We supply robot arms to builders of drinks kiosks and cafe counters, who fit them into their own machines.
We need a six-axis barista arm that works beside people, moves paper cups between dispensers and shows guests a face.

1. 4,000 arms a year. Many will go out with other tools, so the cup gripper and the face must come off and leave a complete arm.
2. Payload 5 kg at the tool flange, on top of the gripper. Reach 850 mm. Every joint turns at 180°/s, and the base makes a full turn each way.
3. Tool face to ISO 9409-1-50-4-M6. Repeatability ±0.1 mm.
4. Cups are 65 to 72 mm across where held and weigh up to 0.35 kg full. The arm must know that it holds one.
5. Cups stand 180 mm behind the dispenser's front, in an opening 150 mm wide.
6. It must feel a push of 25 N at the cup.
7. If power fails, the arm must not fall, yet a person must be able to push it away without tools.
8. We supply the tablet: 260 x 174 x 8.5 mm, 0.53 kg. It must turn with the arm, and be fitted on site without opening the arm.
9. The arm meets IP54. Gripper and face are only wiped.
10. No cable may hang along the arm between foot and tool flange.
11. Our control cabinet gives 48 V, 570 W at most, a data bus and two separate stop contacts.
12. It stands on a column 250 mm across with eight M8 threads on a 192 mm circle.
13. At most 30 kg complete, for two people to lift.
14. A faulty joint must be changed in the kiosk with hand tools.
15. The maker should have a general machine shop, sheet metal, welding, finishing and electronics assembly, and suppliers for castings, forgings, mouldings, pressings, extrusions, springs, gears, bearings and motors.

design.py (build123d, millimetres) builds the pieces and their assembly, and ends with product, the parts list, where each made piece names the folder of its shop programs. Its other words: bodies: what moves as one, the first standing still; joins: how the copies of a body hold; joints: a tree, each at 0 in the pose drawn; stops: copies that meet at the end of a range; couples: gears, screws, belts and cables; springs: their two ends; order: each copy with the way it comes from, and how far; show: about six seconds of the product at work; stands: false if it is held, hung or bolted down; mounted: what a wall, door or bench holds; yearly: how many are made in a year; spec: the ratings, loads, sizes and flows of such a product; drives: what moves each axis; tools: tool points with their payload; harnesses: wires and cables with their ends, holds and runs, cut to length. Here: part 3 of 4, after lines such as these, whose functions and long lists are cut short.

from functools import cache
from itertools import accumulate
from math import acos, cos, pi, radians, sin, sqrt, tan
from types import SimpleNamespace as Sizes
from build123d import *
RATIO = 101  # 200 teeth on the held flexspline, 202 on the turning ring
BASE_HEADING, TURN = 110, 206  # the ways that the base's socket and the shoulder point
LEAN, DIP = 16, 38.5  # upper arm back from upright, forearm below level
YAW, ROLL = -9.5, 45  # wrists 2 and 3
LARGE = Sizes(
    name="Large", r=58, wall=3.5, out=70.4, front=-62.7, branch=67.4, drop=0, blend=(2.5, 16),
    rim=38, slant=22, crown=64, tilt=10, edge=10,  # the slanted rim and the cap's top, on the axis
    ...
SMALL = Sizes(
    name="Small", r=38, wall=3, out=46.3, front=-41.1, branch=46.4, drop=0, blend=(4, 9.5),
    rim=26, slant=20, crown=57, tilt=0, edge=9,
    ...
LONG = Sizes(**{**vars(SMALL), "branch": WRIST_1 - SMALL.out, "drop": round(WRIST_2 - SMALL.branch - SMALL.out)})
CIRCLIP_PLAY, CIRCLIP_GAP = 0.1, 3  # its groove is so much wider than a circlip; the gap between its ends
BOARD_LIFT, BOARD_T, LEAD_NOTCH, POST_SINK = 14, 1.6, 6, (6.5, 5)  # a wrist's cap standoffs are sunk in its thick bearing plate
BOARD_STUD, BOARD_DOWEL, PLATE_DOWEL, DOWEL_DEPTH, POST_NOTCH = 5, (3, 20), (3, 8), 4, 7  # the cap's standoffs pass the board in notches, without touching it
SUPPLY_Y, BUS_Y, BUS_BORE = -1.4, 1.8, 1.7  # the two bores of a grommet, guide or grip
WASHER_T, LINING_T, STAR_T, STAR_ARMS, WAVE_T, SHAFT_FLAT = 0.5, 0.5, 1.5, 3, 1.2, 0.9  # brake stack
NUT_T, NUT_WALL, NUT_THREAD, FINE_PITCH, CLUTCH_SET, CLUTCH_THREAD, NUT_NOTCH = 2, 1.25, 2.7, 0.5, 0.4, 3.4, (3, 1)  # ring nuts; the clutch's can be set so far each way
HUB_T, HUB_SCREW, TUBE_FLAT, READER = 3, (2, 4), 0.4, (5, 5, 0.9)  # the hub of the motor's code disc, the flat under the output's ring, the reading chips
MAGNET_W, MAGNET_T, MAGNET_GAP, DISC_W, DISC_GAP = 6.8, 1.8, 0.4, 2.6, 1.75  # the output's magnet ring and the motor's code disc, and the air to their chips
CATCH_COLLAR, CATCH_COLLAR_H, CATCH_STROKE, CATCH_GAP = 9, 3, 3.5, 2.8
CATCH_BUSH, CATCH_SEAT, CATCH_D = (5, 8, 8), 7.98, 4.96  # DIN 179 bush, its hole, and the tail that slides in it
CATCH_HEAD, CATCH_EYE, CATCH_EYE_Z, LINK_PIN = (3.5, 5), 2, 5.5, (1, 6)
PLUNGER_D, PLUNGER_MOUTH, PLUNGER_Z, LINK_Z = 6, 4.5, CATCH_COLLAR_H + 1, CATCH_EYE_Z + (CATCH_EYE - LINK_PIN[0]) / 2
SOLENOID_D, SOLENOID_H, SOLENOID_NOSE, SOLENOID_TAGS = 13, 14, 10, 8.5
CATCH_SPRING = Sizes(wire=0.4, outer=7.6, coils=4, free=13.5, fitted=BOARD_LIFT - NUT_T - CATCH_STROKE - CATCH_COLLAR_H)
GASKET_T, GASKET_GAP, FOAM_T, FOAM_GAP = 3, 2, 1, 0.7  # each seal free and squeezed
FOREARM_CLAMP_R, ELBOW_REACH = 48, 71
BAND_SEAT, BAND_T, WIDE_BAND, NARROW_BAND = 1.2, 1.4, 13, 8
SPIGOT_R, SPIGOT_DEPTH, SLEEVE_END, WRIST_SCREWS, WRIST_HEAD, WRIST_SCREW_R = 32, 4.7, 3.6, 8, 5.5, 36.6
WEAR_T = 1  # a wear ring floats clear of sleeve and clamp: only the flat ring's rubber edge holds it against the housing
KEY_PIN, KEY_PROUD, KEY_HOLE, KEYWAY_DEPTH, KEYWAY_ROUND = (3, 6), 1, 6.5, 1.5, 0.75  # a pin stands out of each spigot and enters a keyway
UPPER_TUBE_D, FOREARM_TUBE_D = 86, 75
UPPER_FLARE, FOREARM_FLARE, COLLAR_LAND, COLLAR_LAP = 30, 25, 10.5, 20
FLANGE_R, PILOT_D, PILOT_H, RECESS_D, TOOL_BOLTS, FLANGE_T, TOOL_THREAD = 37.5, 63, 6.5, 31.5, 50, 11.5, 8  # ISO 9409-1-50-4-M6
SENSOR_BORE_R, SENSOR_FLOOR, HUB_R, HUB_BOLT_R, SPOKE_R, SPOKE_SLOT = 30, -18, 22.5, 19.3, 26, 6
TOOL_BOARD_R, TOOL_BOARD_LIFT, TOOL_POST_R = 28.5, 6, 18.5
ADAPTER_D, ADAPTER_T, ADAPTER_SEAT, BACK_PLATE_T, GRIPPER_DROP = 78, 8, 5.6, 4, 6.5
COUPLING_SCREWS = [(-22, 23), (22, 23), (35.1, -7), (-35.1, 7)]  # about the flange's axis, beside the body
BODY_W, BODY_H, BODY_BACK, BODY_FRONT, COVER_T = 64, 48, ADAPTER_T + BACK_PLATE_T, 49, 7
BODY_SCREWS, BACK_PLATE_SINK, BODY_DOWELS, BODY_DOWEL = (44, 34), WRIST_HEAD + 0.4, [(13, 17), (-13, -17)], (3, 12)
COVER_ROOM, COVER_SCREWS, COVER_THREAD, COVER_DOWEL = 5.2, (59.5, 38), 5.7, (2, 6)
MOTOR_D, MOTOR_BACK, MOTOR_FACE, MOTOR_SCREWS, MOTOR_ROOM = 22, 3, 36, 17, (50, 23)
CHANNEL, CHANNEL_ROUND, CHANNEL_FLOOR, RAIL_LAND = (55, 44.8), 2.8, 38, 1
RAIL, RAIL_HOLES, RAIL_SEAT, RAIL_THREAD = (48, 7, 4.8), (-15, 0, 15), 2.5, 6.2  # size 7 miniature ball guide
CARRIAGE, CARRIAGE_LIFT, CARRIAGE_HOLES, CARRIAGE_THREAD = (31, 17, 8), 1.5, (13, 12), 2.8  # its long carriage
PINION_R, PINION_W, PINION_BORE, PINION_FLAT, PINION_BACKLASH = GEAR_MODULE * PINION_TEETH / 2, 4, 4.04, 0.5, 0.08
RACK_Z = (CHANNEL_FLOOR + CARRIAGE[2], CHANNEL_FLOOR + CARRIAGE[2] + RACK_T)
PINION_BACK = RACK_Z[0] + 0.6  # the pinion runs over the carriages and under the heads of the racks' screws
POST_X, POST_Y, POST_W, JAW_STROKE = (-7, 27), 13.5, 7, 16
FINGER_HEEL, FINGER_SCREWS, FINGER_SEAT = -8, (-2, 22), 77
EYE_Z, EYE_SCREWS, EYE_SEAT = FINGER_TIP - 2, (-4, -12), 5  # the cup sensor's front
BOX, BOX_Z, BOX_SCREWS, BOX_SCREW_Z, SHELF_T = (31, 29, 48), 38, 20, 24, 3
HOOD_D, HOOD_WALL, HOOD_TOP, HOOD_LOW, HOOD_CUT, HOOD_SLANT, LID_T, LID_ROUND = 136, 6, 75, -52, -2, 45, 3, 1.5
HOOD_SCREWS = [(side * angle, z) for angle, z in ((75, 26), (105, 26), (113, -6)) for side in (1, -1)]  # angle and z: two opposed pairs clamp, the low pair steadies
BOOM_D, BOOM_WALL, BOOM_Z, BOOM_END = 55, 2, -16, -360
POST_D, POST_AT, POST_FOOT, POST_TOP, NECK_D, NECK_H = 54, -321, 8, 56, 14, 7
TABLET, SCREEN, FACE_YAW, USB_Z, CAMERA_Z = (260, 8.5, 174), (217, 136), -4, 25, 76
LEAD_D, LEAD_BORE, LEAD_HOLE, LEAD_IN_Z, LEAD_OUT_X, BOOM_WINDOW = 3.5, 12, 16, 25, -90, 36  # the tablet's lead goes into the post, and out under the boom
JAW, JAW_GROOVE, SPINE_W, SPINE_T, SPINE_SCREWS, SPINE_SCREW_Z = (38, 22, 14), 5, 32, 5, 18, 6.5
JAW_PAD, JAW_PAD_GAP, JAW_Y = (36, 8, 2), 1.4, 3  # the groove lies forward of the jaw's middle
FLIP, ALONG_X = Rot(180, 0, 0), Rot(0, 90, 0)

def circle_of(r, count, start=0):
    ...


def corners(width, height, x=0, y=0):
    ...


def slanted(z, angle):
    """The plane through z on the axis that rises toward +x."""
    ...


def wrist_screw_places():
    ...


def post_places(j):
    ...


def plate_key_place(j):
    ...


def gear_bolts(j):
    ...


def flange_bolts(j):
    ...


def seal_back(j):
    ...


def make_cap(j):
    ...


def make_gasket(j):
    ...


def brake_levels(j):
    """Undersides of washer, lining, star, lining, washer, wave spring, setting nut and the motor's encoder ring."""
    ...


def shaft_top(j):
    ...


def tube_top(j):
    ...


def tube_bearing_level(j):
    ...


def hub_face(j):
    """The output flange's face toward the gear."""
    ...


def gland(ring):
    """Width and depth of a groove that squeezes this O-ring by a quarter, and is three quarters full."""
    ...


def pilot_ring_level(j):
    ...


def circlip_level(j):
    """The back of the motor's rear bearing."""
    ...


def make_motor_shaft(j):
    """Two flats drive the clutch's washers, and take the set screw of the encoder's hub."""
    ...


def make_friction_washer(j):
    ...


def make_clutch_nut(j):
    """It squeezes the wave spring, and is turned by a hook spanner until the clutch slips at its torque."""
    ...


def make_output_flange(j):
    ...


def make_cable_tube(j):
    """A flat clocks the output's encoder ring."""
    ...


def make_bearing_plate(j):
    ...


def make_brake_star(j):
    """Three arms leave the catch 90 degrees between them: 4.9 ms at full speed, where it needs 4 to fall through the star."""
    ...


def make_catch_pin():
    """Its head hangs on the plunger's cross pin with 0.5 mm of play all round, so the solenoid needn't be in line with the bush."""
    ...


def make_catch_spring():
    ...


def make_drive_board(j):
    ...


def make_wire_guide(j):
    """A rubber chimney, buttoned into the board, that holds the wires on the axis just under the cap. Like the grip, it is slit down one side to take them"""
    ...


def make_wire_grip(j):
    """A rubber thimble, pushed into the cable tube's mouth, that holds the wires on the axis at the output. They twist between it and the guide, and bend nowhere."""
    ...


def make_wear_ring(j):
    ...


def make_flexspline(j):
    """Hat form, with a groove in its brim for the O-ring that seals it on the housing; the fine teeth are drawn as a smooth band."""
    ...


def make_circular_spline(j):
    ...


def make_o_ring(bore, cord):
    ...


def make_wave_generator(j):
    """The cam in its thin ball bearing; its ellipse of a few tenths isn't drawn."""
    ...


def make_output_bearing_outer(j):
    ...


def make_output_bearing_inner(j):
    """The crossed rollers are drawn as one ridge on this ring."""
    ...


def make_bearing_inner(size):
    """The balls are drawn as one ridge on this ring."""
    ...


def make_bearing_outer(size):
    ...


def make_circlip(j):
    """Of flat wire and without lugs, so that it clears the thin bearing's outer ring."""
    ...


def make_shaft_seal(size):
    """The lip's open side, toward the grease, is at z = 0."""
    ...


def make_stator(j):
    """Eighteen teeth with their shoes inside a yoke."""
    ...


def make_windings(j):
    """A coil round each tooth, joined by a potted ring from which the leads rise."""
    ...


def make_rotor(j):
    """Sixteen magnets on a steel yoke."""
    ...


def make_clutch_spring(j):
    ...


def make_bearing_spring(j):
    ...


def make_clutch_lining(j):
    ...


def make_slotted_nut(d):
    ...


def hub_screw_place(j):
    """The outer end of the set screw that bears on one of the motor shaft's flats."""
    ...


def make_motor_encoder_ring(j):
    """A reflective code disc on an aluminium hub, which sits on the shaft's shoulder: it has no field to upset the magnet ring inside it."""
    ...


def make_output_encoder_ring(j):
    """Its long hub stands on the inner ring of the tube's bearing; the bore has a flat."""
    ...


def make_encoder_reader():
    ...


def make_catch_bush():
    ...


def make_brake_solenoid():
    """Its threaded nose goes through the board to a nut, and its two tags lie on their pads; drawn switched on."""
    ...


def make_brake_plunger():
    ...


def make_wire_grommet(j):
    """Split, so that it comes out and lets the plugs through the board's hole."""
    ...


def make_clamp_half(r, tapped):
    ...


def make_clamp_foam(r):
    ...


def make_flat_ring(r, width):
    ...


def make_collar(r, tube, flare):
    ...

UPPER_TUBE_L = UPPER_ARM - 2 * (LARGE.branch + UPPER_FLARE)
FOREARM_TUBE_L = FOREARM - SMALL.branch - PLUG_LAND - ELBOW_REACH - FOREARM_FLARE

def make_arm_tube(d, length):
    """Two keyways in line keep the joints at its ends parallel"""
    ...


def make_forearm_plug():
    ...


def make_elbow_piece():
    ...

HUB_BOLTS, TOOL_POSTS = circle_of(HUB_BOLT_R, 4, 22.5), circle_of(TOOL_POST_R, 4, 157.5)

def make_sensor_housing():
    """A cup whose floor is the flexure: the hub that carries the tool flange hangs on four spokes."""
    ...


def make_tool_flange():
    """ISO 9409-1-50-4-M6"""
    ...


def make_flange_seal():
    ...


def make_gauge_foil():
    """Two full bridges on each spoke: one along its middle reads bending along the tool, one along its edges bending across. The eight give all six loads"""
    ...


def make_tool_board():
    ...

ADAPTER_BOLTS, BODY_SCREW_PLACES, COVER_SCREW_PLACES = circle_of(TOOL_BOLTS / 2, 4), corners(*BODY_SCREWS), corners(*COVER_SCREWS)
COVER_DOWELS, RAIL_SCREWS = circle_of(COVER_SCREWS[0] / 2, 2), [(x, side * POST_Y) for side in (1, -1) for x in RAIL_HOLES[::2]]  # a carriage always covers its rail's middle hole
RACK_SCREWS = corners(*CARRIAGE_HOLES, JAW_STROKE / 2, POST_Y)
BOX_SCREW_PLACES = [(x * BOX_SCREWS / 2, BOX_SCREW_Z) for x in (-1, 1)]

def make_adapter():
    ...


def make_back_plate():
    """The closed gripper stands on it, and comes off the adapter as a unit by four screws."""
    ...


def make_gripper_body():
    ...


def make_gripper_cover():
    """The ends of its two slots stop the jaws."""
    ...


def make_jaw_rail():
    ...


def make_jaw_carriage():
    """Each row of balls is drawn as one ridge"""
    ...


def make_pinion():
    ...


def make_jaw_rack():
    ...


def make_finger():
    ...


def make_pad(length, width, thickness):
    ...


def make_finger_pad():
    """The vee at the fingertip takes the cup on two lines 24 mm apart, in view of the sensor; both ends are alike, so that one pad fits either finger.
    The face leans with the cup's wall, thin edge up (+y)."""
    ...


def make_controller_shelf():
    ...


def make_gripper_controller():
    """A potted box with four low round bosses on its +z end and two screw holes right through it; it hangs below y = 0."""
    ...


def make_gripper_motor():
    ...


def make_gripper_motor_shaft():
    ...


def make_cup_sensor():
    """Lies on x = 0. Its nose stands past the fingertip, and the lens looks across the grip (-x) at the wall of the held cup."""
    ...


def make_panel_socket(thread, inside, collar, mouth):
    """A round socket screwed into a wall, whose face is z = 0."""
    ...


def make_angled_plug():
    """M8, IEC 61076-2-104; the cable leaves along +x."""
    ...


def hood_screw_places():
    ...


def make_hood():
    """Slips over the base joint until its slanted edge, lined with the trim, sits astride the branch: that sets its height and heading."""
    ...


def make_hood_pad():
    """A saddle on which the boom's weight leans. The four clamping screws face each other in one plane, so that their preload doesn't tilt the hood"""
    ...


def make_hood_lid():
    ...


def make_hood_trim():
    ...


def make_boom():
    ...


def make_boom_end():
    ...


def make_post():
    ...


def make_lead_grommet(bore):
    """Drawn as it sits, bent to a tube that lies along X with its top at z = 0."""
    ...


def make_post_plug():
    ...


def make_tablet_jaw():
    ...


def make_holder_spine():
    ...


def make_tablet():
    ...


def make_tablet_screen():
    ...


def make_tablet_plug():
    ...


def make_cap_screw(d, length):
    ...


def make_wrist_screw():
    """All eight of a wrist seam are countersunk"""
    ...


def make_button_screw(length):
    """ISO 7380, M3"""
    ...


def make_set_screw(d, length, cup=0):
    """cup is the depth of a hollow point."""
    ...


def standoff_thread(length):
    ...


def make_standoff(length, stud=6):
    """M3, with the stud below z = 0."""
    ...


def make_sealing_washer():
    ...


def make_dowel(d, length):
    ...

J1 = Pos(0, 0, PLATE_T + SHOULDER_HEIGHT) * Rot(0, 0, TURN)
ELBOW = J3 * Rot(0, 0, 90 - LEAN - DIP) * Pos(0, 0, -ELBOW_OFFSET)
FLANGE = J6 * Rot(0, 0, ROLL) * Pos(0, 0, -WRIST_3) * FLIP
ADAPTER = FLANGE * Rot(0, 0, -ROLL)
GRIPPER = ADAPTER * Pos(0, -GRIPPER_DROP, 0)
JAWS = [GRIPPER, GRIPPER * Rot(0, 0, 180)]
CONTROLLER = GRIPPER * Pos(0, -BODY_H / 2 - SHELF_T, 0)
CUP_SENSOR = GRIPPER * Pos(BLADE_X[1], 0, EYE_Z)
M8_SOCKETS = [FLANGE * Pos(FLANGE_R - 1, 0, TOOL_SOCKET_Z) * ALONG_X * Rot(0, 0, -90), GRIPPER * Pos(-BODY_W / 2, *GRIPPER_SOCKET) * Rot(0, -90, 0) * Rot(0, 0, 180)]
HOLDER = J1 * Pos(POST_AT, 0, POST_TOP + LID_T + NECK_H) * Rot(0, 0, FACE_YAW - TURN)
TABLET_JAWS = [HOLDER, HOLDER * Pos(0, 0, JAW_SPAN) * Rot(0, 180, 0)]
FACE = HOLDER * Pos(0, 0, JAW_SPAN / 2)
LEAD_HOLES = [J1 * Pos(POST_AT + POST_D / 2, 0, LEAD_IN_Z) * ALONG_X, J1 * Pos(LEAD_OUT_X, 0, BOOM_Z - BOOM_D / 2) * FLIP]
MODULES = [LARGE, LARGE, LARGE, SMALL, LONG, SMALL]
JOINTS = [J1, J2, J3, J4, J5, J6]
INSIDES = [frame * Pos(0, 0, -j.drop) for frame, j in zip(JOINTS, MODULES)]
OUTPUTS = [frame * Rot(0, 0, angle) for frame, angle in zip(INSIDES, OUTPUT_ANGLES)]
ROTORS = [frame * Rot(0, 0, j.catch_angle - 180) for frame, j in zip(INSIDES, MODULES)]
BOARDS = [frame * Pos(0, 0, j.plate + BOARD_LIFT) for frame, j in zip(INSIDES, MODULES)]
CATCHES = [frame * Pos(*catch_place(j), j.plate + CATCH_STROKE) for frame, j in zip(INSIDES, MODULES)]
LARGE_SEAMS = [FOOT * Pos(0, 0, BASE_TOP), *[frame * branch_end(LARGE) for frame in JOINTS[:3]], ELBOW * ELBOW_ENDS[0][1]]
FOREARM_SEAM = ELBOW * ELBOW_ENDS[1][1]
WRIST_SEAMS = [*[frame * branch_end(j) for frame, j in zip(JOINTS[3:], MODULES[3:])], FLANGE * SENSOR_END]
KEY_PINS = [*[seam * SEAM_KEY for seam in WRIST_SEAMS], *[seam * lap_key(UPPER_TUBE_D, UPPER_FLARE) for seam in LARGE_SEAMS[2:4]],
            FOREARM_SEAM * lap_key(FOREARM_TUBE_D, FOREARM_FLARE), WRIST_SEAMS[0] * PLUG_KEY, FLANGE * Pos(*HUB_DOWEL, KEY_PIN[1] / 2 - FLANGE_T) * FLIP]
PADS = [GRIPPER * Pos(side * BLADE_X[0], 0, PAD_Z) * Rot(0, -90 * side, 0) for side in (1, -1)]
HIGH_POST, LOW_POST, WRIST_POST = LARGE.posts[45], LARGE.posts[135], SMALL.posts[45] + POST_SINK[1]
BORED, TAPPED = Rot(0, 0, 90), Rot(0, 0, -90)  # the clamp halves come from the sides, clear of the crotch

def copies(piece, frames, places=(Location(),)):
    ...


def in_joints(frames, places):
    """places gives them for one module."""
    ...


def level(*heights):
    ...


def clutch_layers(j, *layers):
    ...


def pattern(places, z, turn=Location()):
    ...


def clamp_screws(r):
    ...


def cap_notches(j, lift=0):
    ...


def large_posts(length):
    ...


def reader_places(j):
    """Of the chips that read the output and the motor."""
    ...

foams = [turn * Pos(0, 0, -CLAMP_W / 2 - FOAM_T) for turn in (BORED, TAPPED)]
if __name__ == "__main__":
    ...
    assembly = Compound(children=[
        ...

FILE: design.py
        *copies(make_clutch_spring(LARGE), INSIDES[:3], clutch_layers(LARGE, 5)),  # Large clutch spring
        *copies(make_clutch_nut(LARGE), ROTORS[:3], clutch_layers(LARGE, 6)),  # Large clutch nut
        *copies(make_motor_encoder_ring(LARGE), ROTORS[:3]),  # Large motor encoder ring
        *copies(make_output_encoder_ring(LARGE), OUTPUTS[:3]),  # Large output encoder ring
        *copies(make_drive_board(LARGE), BOARDS[:3]),  # Large drive board
        *copies(make_encoder_reader(), BOARDS[:3], pattern(reader_places(LARGE)[:1], 0)),  # Large encoder reader
        *copies(make_wire_grommet(LARGE), BOARDS[:3], [Pos(LARGE.way_r, 0)]),  # Large grommet
        *copies(make_wire_guide(LARGE), INSIDES[:3]),  # Large wire guide
        *copies(make_wire_grip(LARGE), INSIDES[:3]),  # Large wire grip
        *copies(make_cap(SMALL), JOINTS[3:]),  # Small cap
        *copies(make_gasket(SMALL), JOINTS[3:], [slanted(SMALL.rim, SMALL.slant).location * Pos(0, 0, (GASKET_GAP - GASKET_T) / 2)]),  # Small gasket
        *copies(make_button_screw(SMALL.cap_screw), JOINTS[3:], cap_notches(SMALL, WASHER_T)),  # Small cap screw
        *copies(make_shaft_seal((SMALL.bearing[0], *SMALL.seal)), INSIDES[3:], level(seal_back(SMALL) - SMALL.seal[1])),  # Small shaft seal
        *copies(make_bearing_spring(SMALL), INSIDES[3:], level(SMALL.front_bearing - WAVE_T)),  # Small bearing spring
        *copies(make_bearing_outer(SMALL.bearing), INSIDES[3:], level(SMALL.front_bearing, SMALL.stack[1] + 2)),  # Small bearing outer ring
        *copies(make_bearing_inner(SMALL.bearing), INSIDES[3:], level(SMALL.front_bearing, SMALL.stack[1] + 2)),  # Small bearing inner ring
        *copies(make_stator(SMALL), INSIDES[3:], level(SMALL.stack[0])),  # Small stator
        *copies(make_windings(SMALL), INSIDES[3:], level(SMALL.stack[0])),  # Small windings
        *copies(make_rotor(SMALL), INSIDES[3:], level(SMALL.stack[0])),  # Small rotor
        *copies(make_motor_shaft(SMALL), ROTORS[3:]),  # Small motor shaft
        *copies(make_circlip(SMALL), ROTORS[3:], level(circlip_level(SMALL))),  # Small circlip
        *copies(make_bearing_plate(SMALL), INSIDES[3:]),  # Small bearing plate
        *copies(make_flexspline(SMALL), INSIDES[3:]),  # Small flexspline
        *copies(make_o_ring(*SMALL.seat_ring), INSIDES[3:], level(SMALL.seat - gland(SMALL.seat_ring)[1] / 2)),  # Small seat O-ring
        *copies(make_wave_generator(SMALL), INSIDES[3:]),  # Small wave generator
        *copies(make_circular_spline(SMALL), OUTPUTS[3:]),  # Small circular spline
        *copies(make_output_bearing_outer(SMALL), INSIDES[3:]),  # Small output bearing outer ring
        *copies(make_output_bearing_inner(SMALL), OUTPUTS[3:]),  # Small output bearing inner ring
        *copies(make_cap_screw(SMALL.screw, SMALL.gear_screw), INSIDES[3:], pattern(gear_bolts(SMALL), SMALL.race_front, FLIP)),  # Small gear screw
        *copies(make_wear_ring(SMALL), OUTPUTS[3:], level(SMALL.front - WEAR_T - 0.05)),  # Small wear ring
        *copies(make_output_flange(SMALL), OUTPUTS[3:]),  # Small output flange
        *copies(make_o_ring(*SMALL.pilot_ring), OUTPUTS[3:], level(pilot_ring_level(SMALL))),  # Small pilot O-ring
        *copies(make_cap_screw(SMALL.screw, SMALL.flange_screw), OUTPUTS[3:], pattern(flange_bolts(SMALL), SMALL.flange_floor, FLIP)),  # Small flange screw
        *copies(make_cable_tube(SMALL), OUTPUTS[3:]),  # Small cable tube
        *copies(make_shaft_seal(SMALL.nose_seal), OUTPUTS[3:], [Pos(0, 0, hub_face(SMALL)) * FLIP]),  # Small nose seal
        *copies(make_bearing_outer(SMALL.tube_bearing), INSIDES[3:], level(tube_bearing_level(SMALL))),  # Small tube bearing outer ring
        *copies(make_bearing_inner(SMALL.tube_bearing), OUTPUTS[3:], level(tube_bearing_level(SMALL))),  # Small tube bearing inner ring
        *copies(make_slotted_nut(SMALL.tube_bearing[0]), OUTPUTS[3:], level(tube_top(SMALL) - NUT_T)),  # Small tube nut
        *copies(make_friction_washer(SMALL), ROTORS[3:], clutch_layers(SMALL, 0, 4)),  # Small friction washer
        *copies(make_clutch_lining(SMALL), INSIDES[3:], clutch_layers(SMALL, 1, 3)),  # Small clutch lining
        *copies(make_brake_star(SMALL), ROTORS[3:], clutch_layers(SMALL, 2)),  # Small brake star
        *copies(make_clutch_spring(SMALL), INSIDES[3:], clutch_layers(SMALL, 5)),  # Small clutch spring
        *copies(make_clutch_nut(SMALL), ROTORS[3:], clutch_layers(SMALL, 6)),  # Small clutch nut
        *copies(make_motor_encoder_ring(SMALL), ROTORS[3:]),  # Small motor encoder ring
        *copies(make_output_encoder_ring(SMALL), OUTPUTS[3:]),  # Small output encoder ring
        *copies(make_drive_board(SMALL), BOARDS[3:]),  # Small drive board
        *copies(make_encoder_reader(), BOARDS[3:], pattern(reader_places(SMALL)[:1], 0)),  # Small encoder reader
        *copies(make_wire_grommet(SMALL), BOARDS[3:], [Pos(SMALL.way_r, 0)]),  # Small grommet
        *copies(make_wire_guide(SMALL), INSIDES[3:]),  # Small wire guide
        *copies(make_wire_grip(SMALL), INSIDES[3:]),  # Small wire grip
        *copies(make_standoff(HIGH_POST, 8), INSIDES[:3], large_posts(HIGH_POST)),  # High cap standoff
        *copies(make_standoff(LOW_POST, 8), INSIDES[:3], large_posts(LOW_POST)),  # Low cap standoff
        *copies(make_standoff(WRIST_POST, 8), INSIDES[3::2], pattern(post_places(SMALL), SMALL.plate - POST_SINK[1])),  # Wrist cap standoff
        *copies(make_standoff(WRIST_POST + LONG.drop, 8), [INSIDES[4]], pattern(post_places(LONG), LONG.plate - POST_SINK[1])),  # Long cap standoff
        *copies(make_dowel(*PLATE_DOWEL), in_joints(INSIDES, lambda j: pattern([plate_key_place(j)], j.deck - DOWEL_DEPTH))),  # Plate dowel
        *copies(make_dowel(*BOARD_DOWEL), in_joints(INSIDES, lambda j: pattern(circle_of(*j.board_dowels), j.plate - DOWEL_DEPTH))),  # Board dowel
        *copies(make_standoff(BOARD_LIFT, BOARD_STUD), in_joints(INSIDES, lambda j: pattern(circle_of(*j.board_screws), j.plate))),  # Board standoff
        *copies(make_cap_screw(3, 8), in_joints(BOARDS, lambda j: pattern(circle_of(*j.board_screws), BOARD_T))),  # Board screw
        *copies(make_set_screw(*HUB_SCREW), in_joints(ROTORS, lambda j: [hub_screw_place(j)])),  # Encoder screw
        *copies(make_encoder_reader(), in_joints(BOARDS, lambda j: pattern(reader_places(j)[1:], 0))),  # Optical reader
        *copies(make_catch_pin(), CATCHES),  # Catch pin
        *copies(make_catch_bush(), CATCHES, level(-CATCH_STROKE)),  # Catch bush
        *copies(make_brake_plunger(), CATCHES),  # Brake plunger
        *copies(make_dowel(*LINK_PIN), CATCHES, [Pos(-LINK_PIN[1] / 2, 0, LINK_Z) * ALONG_X]),  # Link pin
        *copies(make_slotted_nut(SOLENOID_NOSE), CATCHES, [Pos(0, 0, BOARD_LIFT - CATCH_STROKE) * FLIP]),  # Solenoid nut
        *copies(make_catch_spring(), CATCHES, level(CATCH_COLLAR_H)),  # Catch spring
        *copies(make_brake_solenoid(), CATCHES, level(BOARD_LIFT + BOARD_T - CATCH_STROKE)),  # Brake solenoid
        *copies(make_sealing_washer(), [frame * place for frame, j in zip(JOINTS, MODULES) for place in cap_notches(j)]),  # Sealing washer
        *copies(make_clamp_half(LARGE.r, False), LARGE_SEAMS, [BORED]),  # Large bored clamp
        *copies(make_clamp_half(LARGE.r, True), LARGE_SEAMS, [TAPPED]),  # Large tapped clamp
        *copies(make_clamp_foam(LARGE.r), LARGE_SEAMS, foams),  # Large clamp foam
        *copies(make_cap_screw(5, 16), LARGE_SEAMS, clamp_screws(LARGE.r)),  # Clamp screw
        *copies(make_flat_ring(LARGE.r, WIDE_BAND), LARGE_SEAMS),  # Large flat ring
        FOREARM_SEAM * BORED * make_clamp_half(FOREARM_CLAMP_R, False),  # Forearm bored clamp-1
        FOREARM_SEAM * TAPPED * make_clamp_half(FOREARM_CLAMP_R, True),  # Forearm tapped clamp-1
        *copies(make_clamp_foam(FOREARM_CLAMP_R), [FOREARM_SEAM], foams),  # Forearm clamp foam
        *copies(make_cap_screw(5, 16), [FOREARM_SEAM], clamp_screws(FOREARM_CLAMP_R)),  # Clamp screw
        FOREARM_SEAM * make_flat_ring(FOREARM_CLAMP_R, WIDE_BAND),  # Forearm flat ring-1
        *copies(make_collar(LARGE.r, UPPER_TUBE_D, UPPER_FLARE), LARGE_SEAMS[2:4]),  # Upper collar
        LARGE_SEAMS[2] * Pos(0, 0, UPPER_FLARE) * make_arm_tube(UPPER_TUBE_D, UPPER_TUBE_L),  # Upper tube-1
        ELBOW * make_elbow_piece(),  # Elbow piece-1
        FOREARM_SEAM * make_collar(FOREARM_CLAMP_R, FOREARM_TUBE_D, FOREARM_FLARE),  # Forearm collar-1
        FOREARM_SEAM * Pos(0, 0, FOREARM_FLARE) * make_arm_tube(FOREARM_TUBE_D, FOREARM_TUBE_L),  # Forearm tube-1
        WRIST_SEAMS[0] * make_forearm_plug(),  # Forearm plug-1
        *copies(make_dowel(*KEY_PIN), KEY_PINS),  # Key pin
        *copies(make_wrist_screw(), WRIST_SEAMS, wrist_screw_places()),  # Wrist screw
        *copies(make_flat_ring(SMALL.r, NARROW_BAND), WRIST_SEAMS),  # Small flat ring
        FLANGE * make_sensor_housing(),  # Sensor housing-1
        FLANGE * make_tool_flange(),  # Tool flange-1
        FLANGE * Pos(0, 0, -FLANGE_T - FOAM_GAP) * make_flange_seal(),  # Flange seal-1
        *copies(make_cap_screw(4, 12), [FLANGE], pattern(HUB_BOLTS, SENSOR_FLOOR, FLIP)),  # Hub screw
        FLANGE * Pos(0, 0, SENSOR_FLOOR) * FLIP * make_gauge_foil(),  # Gauge foil-1
        *copies(make_standoff(TOOL_BOARD_LIFT), [FLANGE], pattern(TOOL_POSTS, SENSOR_FLOOR, FLIP)),  # Tool standoff
        FLANGE * Pos(0, 0, SENSOR_FLOOR - TOOL_BOARD_LIFT) * FLIP * make_tool_board(),  # Tool board-1
        *copies(make_cap_screw(3, 5), [FLANGE], pattern(TOOL_POSTS, SENSOR_FLOOR - TOOL_BOARD_LIFT - BOARD_T, FLIP)),  # Tool board screw
        *copies(make_panel_socket(8, 8, 10, 7), M8_SOCKETS),  # M8 socket
        *copies(make_angled_plug(), M8_SOCKETS),  # M8 plug
        ADAPTER * make_adapter(),  # Adapter-1
        FLANGE * Pos(TOOL_BOLTS / 2, 0, -5.5) * make_dowel(6, 10),  # Adapter dowel-1
        *copies(make_cap_screw(6, 12), [ADAPTER], pattern(ADAPTER_BOLTS, ADAPTER_SEAT)),  # Adapter screw
        ADAPTER * Pos(0, 0, ADAPTER_T) * make_back_plate(),  # Back plate-1
        *copies(make_cap_screw(3, 10), [ADAPTER], pattern(COUPLING_SCREWS, BODY_BACK)),  # Coupling screw
        *copies(make_wrist_screw(), [GRIPPER], pattern(BODY_SCREW_PLACES, ADAPTER_T + 0.2, FLIP)),  # Back plate screw
        *copies(make_dowel(*BODY_DOWEL), [GRIPPER], pattern(BODY_DOWELS, ADAPTER_T - BACK_PLATE_T)),  # Gripper dowel
        GRIPPER * make_gripper_body(),  # Gripper body-1
        GRIPPER * Pos(0, 0, BODY_FRONT) * make_gripper_cover(),  # Gripper cover-1
        *copies(make_dowel(*COVER_DOWEL), [GRIPPER], pattern(COVER_DOWELS, BODY_FRONT - COVER_DOWEL[1] / 2)),  # Cover dowel
        *copies(make_cap_screw(2, 12), [GRIPPER], pattern(COVER_SCREW_PLACES, BODY_FRONT + COVER_T)),  # Gripper screw
        *copies(make_jaw_rail(), JAWS, [Pos(0, POST_Y, CHANNEL_FLOOR)]),  # Jaw rail
        *copies(make_cap_screw(2, 8), JAWS, pattern(RAIL_SCREWS[:2], CHANNEL_FLOOR + RAIL_SEAT)),  # Rail screw
        *copies(make_jaw_carriage(), JAWS, [Pos(JAW_STROKE / 2, POST_Y, CHANNEL_FLOOR)]),  # Jaw carriage
        *copies(make_cap_screw(2, 8), JAWS, pattern(RACK_SCREWS, RACK_Z[1])),  # Rack screw
        GRIPPER * make_gripper_motor(),  # Gripper motor-1
        GRIPPER * make_gripper_motor_shaft(),  # Gripper motor shaft-1
        *copies(make_cap_screw(2, 6), [GRIPPER], pattern(circle_of(MOTOR_SCREWS / 2, 2), CHANNEL_FLOOR + RAIL_LAND)),  # Gripper motor screw
        GRIPPER * Pos(0, 0, PINION_BACK) * Rot(0, 0, 90) * make_pinion(),  # Pinion-1
        *copies(make_jaw_rack(), JAWS),  # Jaw rack
        *copies(make_finger(), JAWS),  # Finger
        *copies(make_cap_screw(4, 25), JAWS, [Pos(x, POST_Y, FINGER_SEAT) for x in FINGER_SCREWS]),  # Finger screw
        *copies(make_finger_pad(), PADS),  # Finger pad
        CUP_SENSOR * make_cup_sensor(),  # Cup sensor-1
        *copies(make_cap_screw(2, 8), [CUP_SENSOR], [Pos(EYE_SEAT, 0, z) * ALONG_X for z in EYE_SCREWS]),  # Cup sensor screw
        GRIPPER * Pos(0, -BODY_H / 2, 0) * Rot(90, 0, 0) * make_controller_shelf(),  # Controller shelf-1
        CONTROLLER * make_gripper_controller(),  # Gripper controller-1
        *copies(make_cap_screw(3, 30), [CONTROLLER], [Pos(x, 8 - BOX[1], z) * Rot(90, 0, 0) for x, z in BOX_SCREW_PLACES]),  # Controller screw
        J1 * make_hood(),  # Hood-1
        J1 * Pos(0, 0, HOOD_TOP) * make_hood_lid(),  # Hood lid-1
        J1 * make_hood_pad(),  # Hood pad-1
        J1 * slanted(HOOD_CUT, HOOD_SLANT).location * Pos(0, 0, -2) * make_hood_trim(),  # Hood trim-1
        *copies(make_set_screw(5, 10, cup=0.7), [J1], hood_screw_places()),  # Hood screw
        J1 * Pos(0, 0, BOOM_Z) * make_boom(),  # Boom-1
        J1 * Pos(BOOM_END - LID_T, 0, BOOM_Z) * ALONG_X * make_boom_end(),  # Boom end-1
        J1 * Pos(POST_AT, 0, BOOM_Z) * make_post(),  # Post-1
        J1 * Pos(POST_AT, 0, POST_TOP) * make_post_plug(),  # Post plug-1
        LEAD_HOLES[0] * make_lead_grommet(LEAD_BORE),  # Lead grommet-1
        LEAD_HOLES[1] * make_lead_grommet(LEAD_D),  # Lead grip-1
        *copies(make_tablet_jaw(), TABLET_JAWS),  # Tablet jaw
        *copies(make_pad(*JAW_PAD), TABLET_JAWS, level(JAW[2] - JAW_GROOVE)),  # Jaw pad
        HOLDER * Pos(0, 0, JAW[2] - JAW_GROOVE - 5.5) * make_cap_screw(5, 12),  # Holder screw-1
        HOLDER * Pos(0, JAW_Y + JAW[1] / 2 + SPINE_T, 0) * Rot(90, 0, 0) * make_holder_spine(),  # Holder spine-1
        *copies(make_cap_screw(4, 12), TABLET_JAWS, [Pos(x * SPINE_SCREWS / 2, JAW_Y + JAW[1] / 2 + SPINE_T, SPINE_SCREW_Z) * Rot(-90, 0, 0) for x in (-1, 1)]),  # Spine screw
        FACE * make_tablet(),  # Tablet-1
        FACE * make_tablet_screen(),  # Tablet screen-1
        FACE * Pos(-TABLET[0] / 2, 0, USB_Z) * make_tablet_plug(),  # Tablet plug-1
    ])


# ---------------------------------------------------------------- The product
AXES = ["base", "shoulder", "elbow", "wrist 1", "wrist 2", "wrist 3"]
LINKS = ["foot", "shoulder link", "upper arm", "forearm", "wrist 1 link", "wrist 2 link", "hand"]

# Each axis turns 360 degrees each way from the upright zero pose. The controller stops it sooner where links would meet (the elbow at about 160 degrees)
FROM_ZERO = [TURN - BASE_HEADING - 180, LEAN, -90 - LEAN - DIP, 90 - DIP, YAW - 90, ROLL]
HOUSINGS = ["Large housing-1", "Large housing-2", "Large housing-3", "Small housing-1", "Long housing-1", "Small housing-2"]
PITCH = {2: 0.4, 3: 0.5, 4: 0.7, 5: 0.8}
THIN_BEARINGS = {LARGE.bearing: (6806, 2.9, 25), SMALL.bearing: (6704, 1, 6), LARGE.tube_bearing: (6703, 1, 4), SMALL.tube_bearing: (6700, 0.8, 2)}  # number, kN, grams
ALUMINIUM, CAST, GREY, BRIGHT, BLUE, BLACK = "aluminium 6061-T6", "aluminium A356", "#85868a paint", "aluminium", "#9cc2e2 plastic", "#1b1b1d anodised"
UP, DOWN = (0, 0, 1), (0, 0, -1)
pieces, bodies, joins, joints, couples, drives, stops, springs, order = {}, {link: [] for link in LINKS}, [], [], [], [], [], [], []


def spot(frame, x=0, y=0, z=0):
    return [round(v, 4) for v in (frame * Pos(x, y, z)).position]


def way(frame, direction=UP):
    return [round(v, 7) for v in (frame * Pos(*direction)).position - frame.position]


def named(name, count=1, lot=0):
    """The names of the lot-th set of count copies."""
    return [f"{name}-{lot * count + k + 1}" for k in range(count)]


def made(material, finish, *names):
    pieces.update({name: {"folder": name.lower().replace(" ", "_"), "material": material, "finish": finish} for name in names})


def bought(name, what, material=None, finish=None, grams=None, **more):
    pieces[name] = {"bought": what, **({"material": material, "finish": finish, "grams": grams} if material else {}), **more}


def thread(d, start, end, male=False, at=(0, 0), pitch=None):
    return {"male": male, "d": d, "pitch": pitch or PITCH[d], "from": [*at, start], "to": [*at, end]}


def ring_nut(name, d):
    bought(name, f"slotted ring nut M{d} x {FINE_PITCH}", "steel", "blackened steel", round(d / 16, 1), threads=[thread(d, 0, NUT_T, pitch=FINE_PITCH)])


def put(names, frame=None, direction=UP, travel=120):
    return {"put": names if isinstance(names, list) else [names], **({"from": way(frame, direction), "travel": travel} if frame else {})}


def group(name, *steps):
    return {"group": name, "steps": list(steps)}


def key_pin(k, spigot, link):
    """The k-th key pin is pressed into its spigot."""
    pin = f"Key pin-{k + 1}"
    bodies[link].append(pin)
    joins.append([pin, spigot, "press"])
    return put(pin, KEY_PINS[k], travel=10)


made("mild steel S235", "black paint", "Pedestal plate")
made(CAST, GREY, "Large housing", "Small housing", "Long housing", "Elbow piece")  # castings and forged clamps are heat-treated to T6 before they are cut
made(ALUMINIUM, BRIGHT, "Base", "Upper collar", "Upper tube", "Forearm collar", "Forearm tube", "Forearm plug", "Sensor housing", "Tool flange", "Adapter", "Back plate", "Controller shelf",
     "Hood", "Hood pad", "Hood lid", "Boom", "Boom end", "Post", "Post plug", "Large bored clamp", "Large tapped clamp", "Forearm bored clamp", "Forearm tapped clamp", "Finger")
made(ALUMINIUM, BLACK, "Gripper body", "Gripper cover", "Tablet jaw", "Holder spine")
made("rubber NBR", "black rubber", "Large flat ring", "Forearm flat ring", "Small flat ring", "Hood trim")
made("silicone", "light grey rubber", "Finger pad")
made("foam", "black foam", "Large clamp foam", "Forearm clamp foam", "Flange seal", "Jaw pad")
made("stainless steel 303", "stainless steel", "Jaw rack")
made("brass C360", "brass", "Pinion")
made("FR4", "green", "Tool board")
made("bolt steel 23MnB4", "blackened steel", "Catch pin")
made("spring steel", "steel", "Catch spring")
for j, size, (lasting, peak), motor_torque, (hat, ring, cam, outer, inner, stack, copper, magnets) in (
        (LARGE, 25, (140, 204), 2.4, (95, 195, 110, 570, 360, 291, 170, 191)), (SMALL, 14, (14, 36), 0.42, (36, 46, 28, 165, 98, 69, 43, 49))):
    n, (bore, outside, width) = j.name, j.bearing
    made("PP", BLUE, f"{n} cap")
    made("foam", "black foam", f"{n} gasket")
    made(ALUMINIUM, BRIGHT, f"{n} output flange", f"{n} bearing plate")
    made("stainless steel 303", "stainless steel", f"{n} cable tube")
    made("steel C45", "steel", f"{n} motor shaft")
    made("steel C45", "blackened steel", f"{n} clutch nut")
    made("rubber NBR", "black rubber", f"{n} wire guide", f"{n} wire grip")
    made("spring steel", "blackened steel", f"{n} brake star", f"{n} friction washer")
    made("PTFE", "white plastic", f"{n} wear ring")
    made("FR4", "green", f"{n} drive board")
    # The high-torque series; the cam's plain bore, the output's recess and its bolt circle are made to order. The unit comes with O-rings between its own rings and a lip seal in its bearing.
    gear = f"strain wave reducer, hat unit {size} with sealed crossed roller bearing, 100 to 1, {lasting} N m average, {peak} N m peak"
    bought(f"{n} flexspline", gear, "alloy steel", "bright steel", hat)
    bought(f"{n} circular spline", gear, "ductile iron", "grey steel", ring)
    bought(f"{n} wave generator", gear, "bearing steel", "bright steel", cam)
    bought(f"{n} output bearing outer ring", gear, "bearing steel", "ground steel", outer)
    bought(f"{n} output bearing inner ring", gear, "bearing steel", "ground steel", inner, threads=[thread(j.screw, j.ring_back, j.ring_back + 2.5 * j.screw, at=at) for at in flange_bolts(j)])
    motor = f"frameless torque motor {2 * j.stator_r:g} x {j.stack[1] - j.stack[0]:g}, bore {2 * j.rotor_r:g}, {motor_torque} N m, wound for 0.15 N m/A rms and 12.8 V peak per 1000 rpm, 3740 rpm at 48 V"
    bought(f"{n} stator", motor, "laminated silicon steel", "steel", stack)
    bought(f"{n} windings", motor, "copper, potted", "copper", copper)
    bought(f"{n} rotor", motor, "steel ring with neodymium magnets", "nickel", magnets)
    for name, sizes in (("bearing", j.bearing), ("tube bearing", j.tube_bearing)):
        number, kilonewtons, grams = THIN_BEARINGS[sizes]
        for ring_name, share in (("outer", 0.65), ("inner", 0.35)):
            bought(f"{n} {name} {ring_name} ring", "thin section bearing {}, {} x {} x {}, radial, {} kN".format(number, *sizes, kilonewtons), "bearing steel", "ground steel", round(share * grams, 1))
    for name, sizes in (("shaft seal", (bore, *j.seal)), ("nose seal", j.nose_seal)):
        bought(f"{n} {name}", "shaft seal {} x {} x {}, NBR, low-friction lip without spring".format(*sizes), "rubber NBR", "black rubber", sizes[0] / 8)
    for name, sizes in (("pilot", j.pilot_ring), ("seat", j.seat_ring)):
        bought(f"{n} {name} O-ring", "ORING {}x{}".format(*sizes))  # NBR
    bought(f"{n} circlip", f"shaft circlip without lugs, snap ring SW {bore} x {j.circlip[2]}, groove {j.circlip[0]} x {j.circlip[2] + CIRCLIP_PLAY:g}",
           "spring steel", "blackened steel", 2.6 if j is LARGE else 1)
    bought(f"{n} bearing spring", "wave washer for a {} mm bearing, {} waves, strip {}, free height {}".format(outside, *j.bearing_spring), "spring steel", "steel", 1 if j is LARGE else 0.4, flexible=True)
    bought(f"{n} clutch spring", "wave washer {} x {}, {} waves, strip {}, free height {}".format(*j.washer, *j.clutch_spring), "spring steel", "steel", 1.8 if j is LARGE else 0.4, flexible=True)
    bought(f"{n} grommet", f"split rubber grommet {j.grommet[0]}, bores {j.grommet[1]} and {BUS_BORE}, 1.6 mm panel", "rubber", "black rubber", j.grommet[0] / 20)
    bought(f"{n} clutch lining", "clutch facing {} x {} x {}, friction 0.4".format(*j.washer, LINING_T), "phenolic friction material", "#5a4a3a plastic", 0.4 if j is LARGE else 0.2)
    chip, pole = ("iC-MU150", 1.5) if j is LARGE else ("iC-MU", 1.28)
    set_screw = {**thread(HUB_SCREW[0], 0, 0), **{key: [-r, 0, shaft_top(j) - HUB_T / 2] for key, r in (("from", j.tracks[1] + DISC_W / 2), ("to", j.shaft_end / 2))}}
    bought(f"{n} motor encoder ring", f"reflective absolute code disc for iC-PZ on a hub, bore {j.shaft_end}", "aluminium", "aluminium", 7 if j is LARGE else 6, threads=[set_screw])
    bought(f"{n} output encoder ring", f"magnetic nonius encoder ring on a hub, axial, 32 and 31 pole pairs, pole width {pole}, bore {j.tube_bearing[0]} with a flat",
           "steel", "blackened steel", 13 if j is LARGE else 9)
    bought(f"{n} encoder reader", f"{chip} magnetic nonius encoder chip, off-axis, absolute, 18 bit, 5 V, SPI", "epoxy", "black plastic", 0.1)
    ring_nut(f"{n} tube nut", j.tube_bearing[0])
    pieces[f"{n} motor shaft"]["threads"] = [thread(j.washer[0], brake_levels(j)[-1], brake_levels(j)[-1] - CLUTCH_THREAD, male=True, pitch=FINE_PITCH)]
    pieces[f"{n} clutch nut"]["threads"] = [thread(j.washer[0], 0, NUT_T, pitch=FINE_PITCH)]
    pieces[f"{n} cable tube"]["threads"] = [thread(j.tube_bearing[0], tube_top(j), tube_top(j) - NUT_THREAD, male=True, pitch=FINE_PITCH)]
for name, length, stud in (("Board", BOARD_LIFT, BOARD_STUD), ("High cap", HIGH_POST, 8), ("Low cap", LOW_POST, 8), ("Wrist cap", WRIST_POST, 8), ("Long cap", WRIST_POST + LONG.drop, 8),
                           ("Tool", TOOL_BOARD_LIFT, 6)):
    bought(f"{name} standoff", f"hexagon standoff M3 x {length}, male and female, stud {stud}", "brass", "nickel", round(0.17 * length, 1),
           threads=[thread(3, 0, -stud, male=True), thread(3, length, length - standoff_thread(length))])
# Gear, flange, hub, wrist, board, encoder, gripper and hood screws, the ring nuts and the standoffs' studs carry a patch of threadlocker
for name, what in {"Large gear screw": "M4x35", "Small gear screw": "M3x25", "Large flange screw": "M4x25", "Small flange screw": "M3x20", "Board screw": "M3x8",
                   "Clamp screw": "M5x16", "Hub screw": "M4x12", "Tool board screw": "M3x5", "Adapter screw": "M6x12", "Gripper screw": "M2x12",
                   "Coupling screw": "M3x10", "Rail screw": "M2x8", "Rack screw": "M2x8", "Gripper motor screw": "M2x6",
                   "Finger screw": "M4x25", "Controller screw": "M3x30", "Holder screw": "M5x12", "Spine screw": "M4x12", "Cup sensor screw": "M2x8"}.items():
    bought(name, f"ISO4762 {what}")
for name, what in {"Base bolt": "ISO4762 M8x25", "Large cap screw": "ISO7380 M3x12", "Small cap screw": "ISO7380 M3x6"}.items():
    pieces[name] = {"bought": what, "finish": "zinc steel"}
for name, sizes in {"Base dowel": (8, 16), "Key pin": KEY_PIN, "Link pin": LINK_PIN, "Gripper dowel": BODY_DOWEL, "Cover dowel": COVER_DOWEL,
                    "Plate dowel": PLATE_DOWEL, "Board dowel": BOARD_DOWEL}.items():
    bought(name, "ISO2338 {}x{}".format(*sizes))
bought("Encoder screw", "ISO4026 M{}x{}".format(*HUB_SCREW))
bought("Hood screw", "set screw with cup point ISO 4029 M5 x 10", "steel", "blackened steel", 1.1, threads=[thread(5, 0, -10, male=True)])
bought("Sealing washer", "NYLON M3")
bought("Adapter dowel", "hardened dowel 6 x 10, ground to h6", "steel", "ground steel", 2.2)  # slides in the tool flange's H7 hole
for name in ("Wrist screw", "Back plate screw"):
    bought(name, "countersunk Torx screw ISO 14581 M3 x 10", "steel", "zinc steel", 0.6, threads=[thread(3, -1.3, -10, male=True)])
SOLENOID = f"tubular pull solenoid {SOLENOID_D} x {SOLENOID_H}, 48 V, 190 ohm, stroke {CATCH_STROKE}, holds 2 N on 0.8 W"
bought("Brake solenoid", SOLENOID, "steel and copper", "zinc steel", 11, threads=[thread(SOLENOID_NOSE, 0, -BOARD_T - NUT_T, male=True, pitch=FINE_PITCH)])
bought("Brake plunger", SOLENOID, "nickel-plated steel", "steel", 3.3)
ring_nut("Solenoid nut", SOLENOID_NOSE)
bought("Catch bush", "hardened drill bush DIN 179 A {} x {} x {}".format(*CATCH_BUSH), "hardened steel", "ground steel", 1.9)
bought("Optical reader", "iC-PZ2656 reflective optical encoder chip, absolute, 22 bit, 5 V, SPI", "epoxy", "black plastic", 0.1)
bought("Lead grommet", f"soft cable bush {LEAD_HOLE} x {LEAD_BORE} for a curved wall of {BOOM_WALL} mm", "rubber", "black rubber", 1.4)
bought("Lead grip", f"split strain-relief bush {LEAD_HOLE} for a {LEAD_D} mm cable and a curved wall of {BOOM_WALL} mm", "rubber", "black rubber", 2.1)
bought("Gauge foil", "strain gauge foil, eight full bridges, 1000 ohm", "polyimide", "#c98a2b plastic", 0.3)
bought("Base socket", "circular panel socket M16, 8 pins, 48 V, 12 A on two pins a pole, with ten potted leads", "brass", "nickel", 32, threads=[thread(16, 0, -20, male=True, pitch=1.5)])
bought("M8 socket", "circular panel socket M8, 8 pins", "brass", "nickel", 5, threads=[thread(8, 0, -8, male=True, pitch=1), thread(8, 2.2, 7, male=True, pitch=1)])
bought("M8 plug", "angled cable plug M8, 8 pins", "TPU", "black plastic", 6, threads=[thread(8, 2.5, 7, pitch=1)])
GEAR_MOTOR, JAW_GUIDE = "flat motor with planetary gear 22 mm, 24 V, 60 rpm, 0.2 N m", f"miniature linear ball guide, size 7, stainless, long preloaded carriage, rail {RAIL[0]}, 7.8 N m"
bought("Gripper motor", GEAR_MOTOR, "steel", "zinc steel", 58, threads=[thread(2, MOTOR_FACE, MOTOR_FACE - 4.5, at=at) for at in circle_of(MOTOR_SCREWS / 2, 2)])
bought("Gripper motor shaft", GEAR_MOTOR, "steel", "steel", 2)
bought("Jaw rail", JAW_GUIDE, "hardened stainless steel", "ground steel", 10)
bought("Jaw carriage", JAW_GUIDE, "hardened stainless steel", "ground steel", 15, threads=[thread(2, CARRIAGE[2], CARRIAGE[2] - CARRIAGE_THREAD, at=at) for at in corners(*CARRIAGE_HOLES)])
bought("Gripper controller", "potted DC motor controller 24 V 1 A with current limit, sensor input and an output that follows the sensor", "ABS", "black plastic", 55)
bought("Cup sensor", "miniature side-view diffuse photo sensor 24 V, background suppression, range 5 to 45 mm", "stainless steel", "stainless steel", 3)
bought("Tablet", "tablet computer 10.1 inch", "magnesium and glass", "black plastic", 490)
bought("Tablet screen", "tablet computer 10.1 inch", "glass", "#5b93cf plastic", 40)
bought("Tablet plug", "angled micro USB plug", "PVC", "black plastic", 2)

# The six joint modules. The housings of axes 1 and 2 turn on their outputs; the other four turn their outputs.
# A large joint's lasting torque is set by its board's 9.9 A rms, a small one's by its gear; the peaks are the controller's limits.
# At 180 degrees a second a motor turns at 3030 rpm and gives 39 V, which leaves 9 V for the drops in winding, bridge and wires.
# The joint's angle is the motor's, read optically and divided by 101. The output's magnet ring tells which of the 101 turns the motor is in, for which 1.7 degrees are enough.
# Each joint is zeroed and mapped on the bench with its own board, and again if that is changed.
# Without power the catch falls between the star's arms, and the lined clutch holds the motor shaft. On the bench its nut is turned against a torque gauge
# until it slips at 1.75 N m (large), 1.25 N m (base) or 0.31 N m (small), which is 177, 126 and 31 N m at the joint, and is then locked with wicking threadlocker.
closings = []
for k, (axis, j, frame, housing) in enumerate(zip(AXES, MODULES, INSIDES, HOUSINGS)):
    def own(name, count=1):
        names = named(f"{j.name} {name}", count, k % 3)
        return names if count > 1 else names[0]

    case, output = (LINKS[k + 1], LINKS[k]) if k < 2 else (LINKS[k], LINKS[k + 1])
    pin, bush, link, plunger, spring, solenoid, nut = (f"{name}-{k + 1}" for name in ("Catch pin", "Catch bush", "Link pin", "Brake plunger", "Catch spring", "Brake solenoid", "Solenoid nut"))
    shaft, plate, board, flange, tube, star = (own(name) for name in ("motor shaft", "bearing plate", "drive board", "output flange", "cable tube", "brake star"))
    outers, inners, washers, linings = (own(name, 2) for name in ("bearing outer ring", "bearing inner ring", "friction washer", "clutch lining"))
    readers, hub_screw, plate_dowel, dowels = [own("encoder reader"), f"Optical reader-{k + 1}"], f"Encoder screw-{k + 1}", f"Plate dowel-{k + 1}", named("Board dowel", 2, k)
    tube_bearing, key = [own("tube bearing outer ring"), own("tube bearing inner ring")], [] if j is LARGE else [key_pin(k - 2, flange, output)]
    posts, board_screws, cap_washers = (named(name, len(j.posts), k if j is LARGE else k + 1) for name in ("Board standoff", "Board screw", "Sealing washer"))
    cap_standoffs = named("High cap standoff", 2, k) + named("Low cap standoff", 2, k) if j is LARGE else named("Long cap standoff", 3) if j is LONG else named("Wrist cap standoff", 3, k // 5)
    bodies[case] += [housing, plate, plate_dowel, bush, board, solenoid, nut, spring, *outers, *readers, *dowels, *posts, *board_screws, *cap_standoffs, *cap_washers,
                     *own("gear screw", j.screws), *own("cap screw", len(j.posts)),
                     *map(own, ("cap", "gasket", "shaft seal", "bearing spring", "stator", "windings", "flexspline", "seat O-ring", "output bearing outer ring", "grommet", "wire guide"))]
    bodies[output] += [flange, tube, tube_bearing[1], *own("flange screw", j.screws),
                       *map(own, ("circular spline", "output bearing inner ring", "pilot O-ring", "wear ring", "nose seal", "output encoder ring", "tube nut", "wire grip"))]
    bodies[f"{axis} rotor"] = [shaft, *inners, tube_bearing[0], *washers, *linings, hub_screw, *map(own, ("rotor", "circlip", "wave generator", "clutch spring", "clutch nut", "motor encoder ring"))]
    bodies[f"{axis} star"], bodies[f"{axis} catch"] = [star], [pin, link, plunger]
    joins += [[own("shaft seal"), housing, "press"], [own("stator"), housing, "glue"], [own("rotor"), shaft, "glue"], *[[ring, shaft, "press"] for ring in inners], [own("circlip"), shaft, "snap"],
              [own("wave generator"), shaft, "press"], [tube, flange, "glue"], [own("nose seal"), flange, "press"], [outers[1], plate, "glue"], [bush, plate, "press"],
              *[[lining, washer, "glue"] for lining, washer in zip(linings, washers)], [link, plunger, "press"], [pin, link, "linked"],
              [plate_dowel, housing, "press"], *[[dowel, plate, "press"] for dowel in dowels], [own("wire grip"), tube, "press"], *[[part, board, "solder"] for part in (solenoid, *readers)]]
    hinge = {"type": "hinge", "at": spot(frame, z=(j.ring_back + j.hat) / 2), "axis": way(frame)}
    joints += [{"name": axis, "on": LINKS[k], "moves": LINKS[k + 1], **hinge, "range": [-360 - FROM_ZERO[k], 360 - FROM_ZERO[k]]},
               {"name": f"{axis} rotor", "on": case, "moves": f"{axis} rotor", **hinge},
               {"name": f"{axis} clutch", "on": f"{axis} rotor", "moves": f"{axis} star", **hinge, "at": spot(frame, z=brake_levels(j)[2] + STAR_T / 2), "holds_by": [linings[1], star]},
               {"name": f"{axis} brake", "type": "slide", "on": case, "moves": f"{axis} catch", "at": spot(CATCHES[k]), "axis": way(frame), "range": [-CATCH_STROKE, 0]}]
    couples.append({"follows": f"{axis} rotor", "drive": axis, "ratio": -RATIO if k < 2 else RATIO, "unit": True,
                    "between": [own("wave generator"), own("flexspline" if k < 2 else "circular spline")]})
    drives += [{"joint": axis, "by": [own("stator"), own("rotor")], "rated": 120 if j is LARGE else 14, "peak": 150 if j is LARGE else 28, "speed": 180, "brake": True},
               {"joint": f"{axis} brake", "by": [solenoid, plunger], "rated": 2, "peak": 4, "speed": 200}]
    stops += [{"joint": f"{axis} brake", "at": 0, "between": [plunger, solenoid]}, {"joint": f"{axis} brake", "at": -CATCH_STROKE, "between": [pin, bush]}]
    springs.append({"copy": spring, "from": [f"{axis} catch", spot(CATCHES[k], z=CATCH_COLLAR_H)], "to": [case, spot(CATCHES[k], z=CATCH_COLLAR_H + CATCH_SPRING.fitted)]})
    order += [
        group(f"{axis} rotor", put(shaft), put(own("rotor"), frame), put([inners[0], outers[0]], frame, DOWN), put([inners[1], outers[1]], frame), put(own("circlip"), frame, travel=25)),
        group(f"{axis} output", put(flange), put(tube, frame, DOWN), put(own("nose seal"), frame), put(own("pilot O-ring"), frame), *key),
        group(f"{axis} gear", put([*map(own, ("flexspline", "output bearing outer ring", "output bearing inner ring", "circular spline", "wave generator"))]), put(own("seat O-ring"), frame, travel=10)),
        group(f"{axis} plate", put(plate), put(bush, frame, travel=15), put(dowels, frame, travel=15), put(posts, frame, travel=15)),
        group(f"{axis} catch", put(pin), put(plunger, frame, travel=20), put(link, frame, (1, 0, 0), 10), put(spring, frame, travel=30)),
        group(f"{axis} board", put(board), put(readers, frame, DOWN, 10), put(solenoid, frame, travel=10), put(nut, frame, DOWN, 10), put(own("grommet"), frame, travel=10)),
        group(f"{axis} joint", put(housing), put(plate_dowel, frame), put(own("shaft seal"), frame, DOWN), put([own("stator"), own("windings")], frame), put(own("bearing spring"), frame),
              put(f"@{axis} rotor", frame, travel=150), put(f"@{axis} plate", frame), put(cap_standoffs, frame),
              *[put(names, frame, DOWN) for names in (f"@{axis} gear", own("gear screw", j.screws), own("wear ring"), f"@{axis} output", own("flange screw", j.screws))],
              *[put(name, frame) for name in (washers[0], linings[0], star, linings[1], washers[1], own("clutch spring"), own("clutch nut"), own("motor encoder ring"))],
              put(hub_screw, ROTORS[k] * hub_screw_place(j), travel=10),
              *[put(names, frame) for names in (tube_bearing, own("output encoder ring"), own("tube nut"), f"@{axis} catch", f"@{axis} board", board_screws, own("wire guide"))],
              put(own("wire grip"), frame, DOWN, 20))]
    closings += [put(own("gasket"), frame, travel=60), put(own("cap"), frame, travel=60), put(cap_washers, frame, travel=25), put(own("cap screw", len(j.posts)), frame, travel=25)]


def stretch_on(ring):
    return {"put": [ring], "in_place": "opened"}  # the endless band is slipped onto the link beforehand, then stretched over the seam


def clamp(lot, size, seam, link):
    """Two halves with their foam and two screws draw a toothed seam shut; the flat ring is stretched over them."""
    first = lot % len(LARGE_SEAMS)
    bored, tapped, ring = (f"{size} {name}-{first + 1}" for name in ("bored clamp", "tapped clamp", "flat ring"))
    foam, screws = named(f"{size} clamp foam", 2, first), named("Clamp screw", 2, lot)
    bodies[link] += [bored, tapped, ring, *foam, *screws]
    joins.extend([[foam[0], bored, "glue"], [foam[1], tapped, "glue"]])
    return [group(f"tapped half {lot + 1}", put(tapped), put(foam[1], seam, DOWN, 10)), put(f"@tapped half {lot + 1}", seam, (0, -1, 0), 70),
            group(f"bored half {lot + 1}", put(bored), put(foam[0], seam, DOWN, 10)), put(f"@bored half {lot + 1}", seam, (0, 1, 0), 70),
            put(screws, seam, (0, 1, 0), 50), stretch_on(ring)]


def screw_seam(lot):
    screws, ring = named("Wrist screw", WRIST_SCREWS, lot), f"Small flat ring-{lot + 1}"
    bodies[LINKS[lot + 3]] += [*screws, ring]
    return [*[put(screw, WRIST_SEAMS[lot] * place, travel=12) for screw, place in zip(screws, wrist_screw_places())], stretch_on(ring)]


bodies["shoulder link"] += ["Hood-1", "Hood pad-1", "Hood lid-1", "Hood trim-1", *named("Hood screw", len(HOOD_SCREWS)), "Lead grommet-1", "Lead grip-1",
                            "Boom-1", "Boom end-1", "Post-1", "Post plug-1", *named("Tablet jaw", 2), *named("Jaw pad", 2),
                            "Holder screw-1", "Holder spine-1", *named("Spine screw", 4), "Tablet-1", "Tablet screen-1", "Tablet plug-1"]
bodies["upper arm"] += ["Upper tube-1", *named("Upper collar", 2)]
bodies["forearm"] += ["Elbow piece-1", "Forearm collar-1", "Forearm tube-1", "Forearm plug-1"]
bodies["hand"] += ["Sensor housing-1", "Tool flange-1", "Flange seal-1", *named("Hub screw", 4), "Gauge foil-1", *named("Tool standoff", 4), "Tool board-1", *named("Tool board screw", 4),
                   *named("M8 socket", 2), *named("M8 plug", 2), "Adapter-1", "Adapter dowel-1", *named("Adapter screw", 4), *named("Coupling screw", 4), "Back plate-1", *named("Back plate screw", 4),
                   "Gripper body-1", *named("Gripper dowel", 2), "Gripper cover-1", *named("Cover dowel", 2), *named("Gripper screw", 4), *named("Jaw rail", 2), *named("Rail screw", 4),
                   "Gripper motor-1", *named("Gripper motor screw", 2), "Controller shelf-1", "Gripper controller-1", *named("Controller screw", 2)]
bodies["pinion"] = ["Pinion-1", "Gripper motor shaft-1"]
joints.append({"name": "pinion", "type": "hinge", "on": "hand", "moves": "pinion", "at": spot(GRIPPER, z=MOTOR_FACE), "axis": way(GRIPPER), "range": [0, JAW_STROKE / radians(PINION_R)]})
drives.append({"joint": "pinion", "by": ["Gripper motor-1", "Gripper motor shaft-1"], "rated": 0.2, "peak": 0.3, "speed": 360})
for k, (finger, frame) in enumerate(zip(("upper finger", "lower finger"), JAWS)):
    rack = f"Jaw rack-{k + 1}"
    bodies[finger] = [rack, f"Jaw carriage-{k + 1}", *named("Rack screw", 4, k), f"Finger-{k + 1}", f"Finger pad-{k + 1}", *named("Finger screw", 2, k)]
    joints.append({"name": finger, "type": "slide", "on": "hand", "moves": finger, "at": spot(frame, JAW_STROKE / 2, POST_Y, CHANNEL_FLOOR + RAIL[2]), "axis": way(frame, (-1, 0, 0)), "range": [0, JAW_STROKE]})
    couples.append({"follows": finger, "drive": "pinion", "ratio": radians(PINION_R), "between": [rack, "Pinion-1"]})
    stops += [{"joint": finger, "at": at, "between": [rack, "Gripper cover-1"]} for at in (0, JAW_STROKE)]
    joins.append([f"Finger pad-{k + 1}", f"Finger-{k + 1}", "glue"])
bodies["upper finger"] += ["Cup sensor-1", *named("Cup sensor screw", 2)]
joins += [*[[dowel, "Pedestal plate-1", "press"] for dowel in named("Base dowel", 2)], ["Adapter dowel-1", "Adapter-1", "press"], ["Pinion-1", "Gripper motor shaft-1", "glue"],
          *[[dowel, "Gripper body-1", "press"] for dowel in named("Gripper dowel", 2) + named("Cover dowel", 2)],
          *[[collar, "Upper tube-1", "glue"] for collar in named("Upper collar", 2)], ["Forearm collar-1", "Forearm tube-1", "glue"], ["Forearm plug-1", "Forearm tube-1", "glue"],
          ["Gauge foil-1", "Sensor housing-1", "glue"], ["Flange seal-1", "Sensor housing-1", "glue"],
          *[[a, b, "weld"] for a, b in (("Hood lid-1", "Hood-1"), ("Boom-1", "Hood-1"), ("Boom end-1", "Boom-1"), ("Post-1", "Boom-1"), ("Post plug-1", "Post-1"))],  # TIG, dressed flush
          ["Hood pad-1", "Hood-1", "weld"], ["Hood trim-1", "Hood-1", "glue"], *[[f"Jaw pad-{k}", f"Tablet jaw-{k}", "glue"] for k in (1, 2)],
          ["Tablet-1", "Jaw pad-1", "rests"],  # it is clamped: the top jaw is pushed down in the spine's slots, and its screws keep both pads squeezed
          ["Tablet plug-1", "Tablet-1", "press"]]  # the socket's own springs hold it

order += [
    *[group(name, put(spigot), key_pin(k, spigot, link)) for k, name, spigot, link in (
        (4, "lower collar", "Upper collar-1", "upper arm"), (5, "upper collar", "Upper collar-2", "upper arm"), (6, "forearm collar", "Forearm collar-1", "forearm"), (8, "tool flange", "Tool flange-1", "hand"))],
    group("forearm plug", put("Forearm plug-1"), *[key_pin(k, "Forearm plug-1", "forearm") for k in (0, 7)]),
    group("upper tube", put("Upper tube-1"), put("@lower collar", LARGE_SEAMS[2], DOWN, 40), put("@upper collar", LARGE_SEAMS[3], DOWN, 40)),
    group("forearm tube", put("Forearm tube-1"), put("@forearm collar", FOREARM_SEAM, DOWN, 40), put("@forearm plug", WRIST_SEAMS[0], DOWN, 40)),
    group("sensing flange", put("Sensor housing-1"), put("Gauge foil-1", FLANGE, DOWN, 50), put("Flange seal-1", FLANGE, travel=10), put("@tool flange", FLANGE, travel=20),
          *[put(names, FLANGE, DOWN, 60) for names in (named("Hub screw", 4), named("Tool standoff", 4), "Tool board-1", named("Tool board screw", 4))],
          put("M8 socket-1", M8_SOCKETS[0], travel=15)),
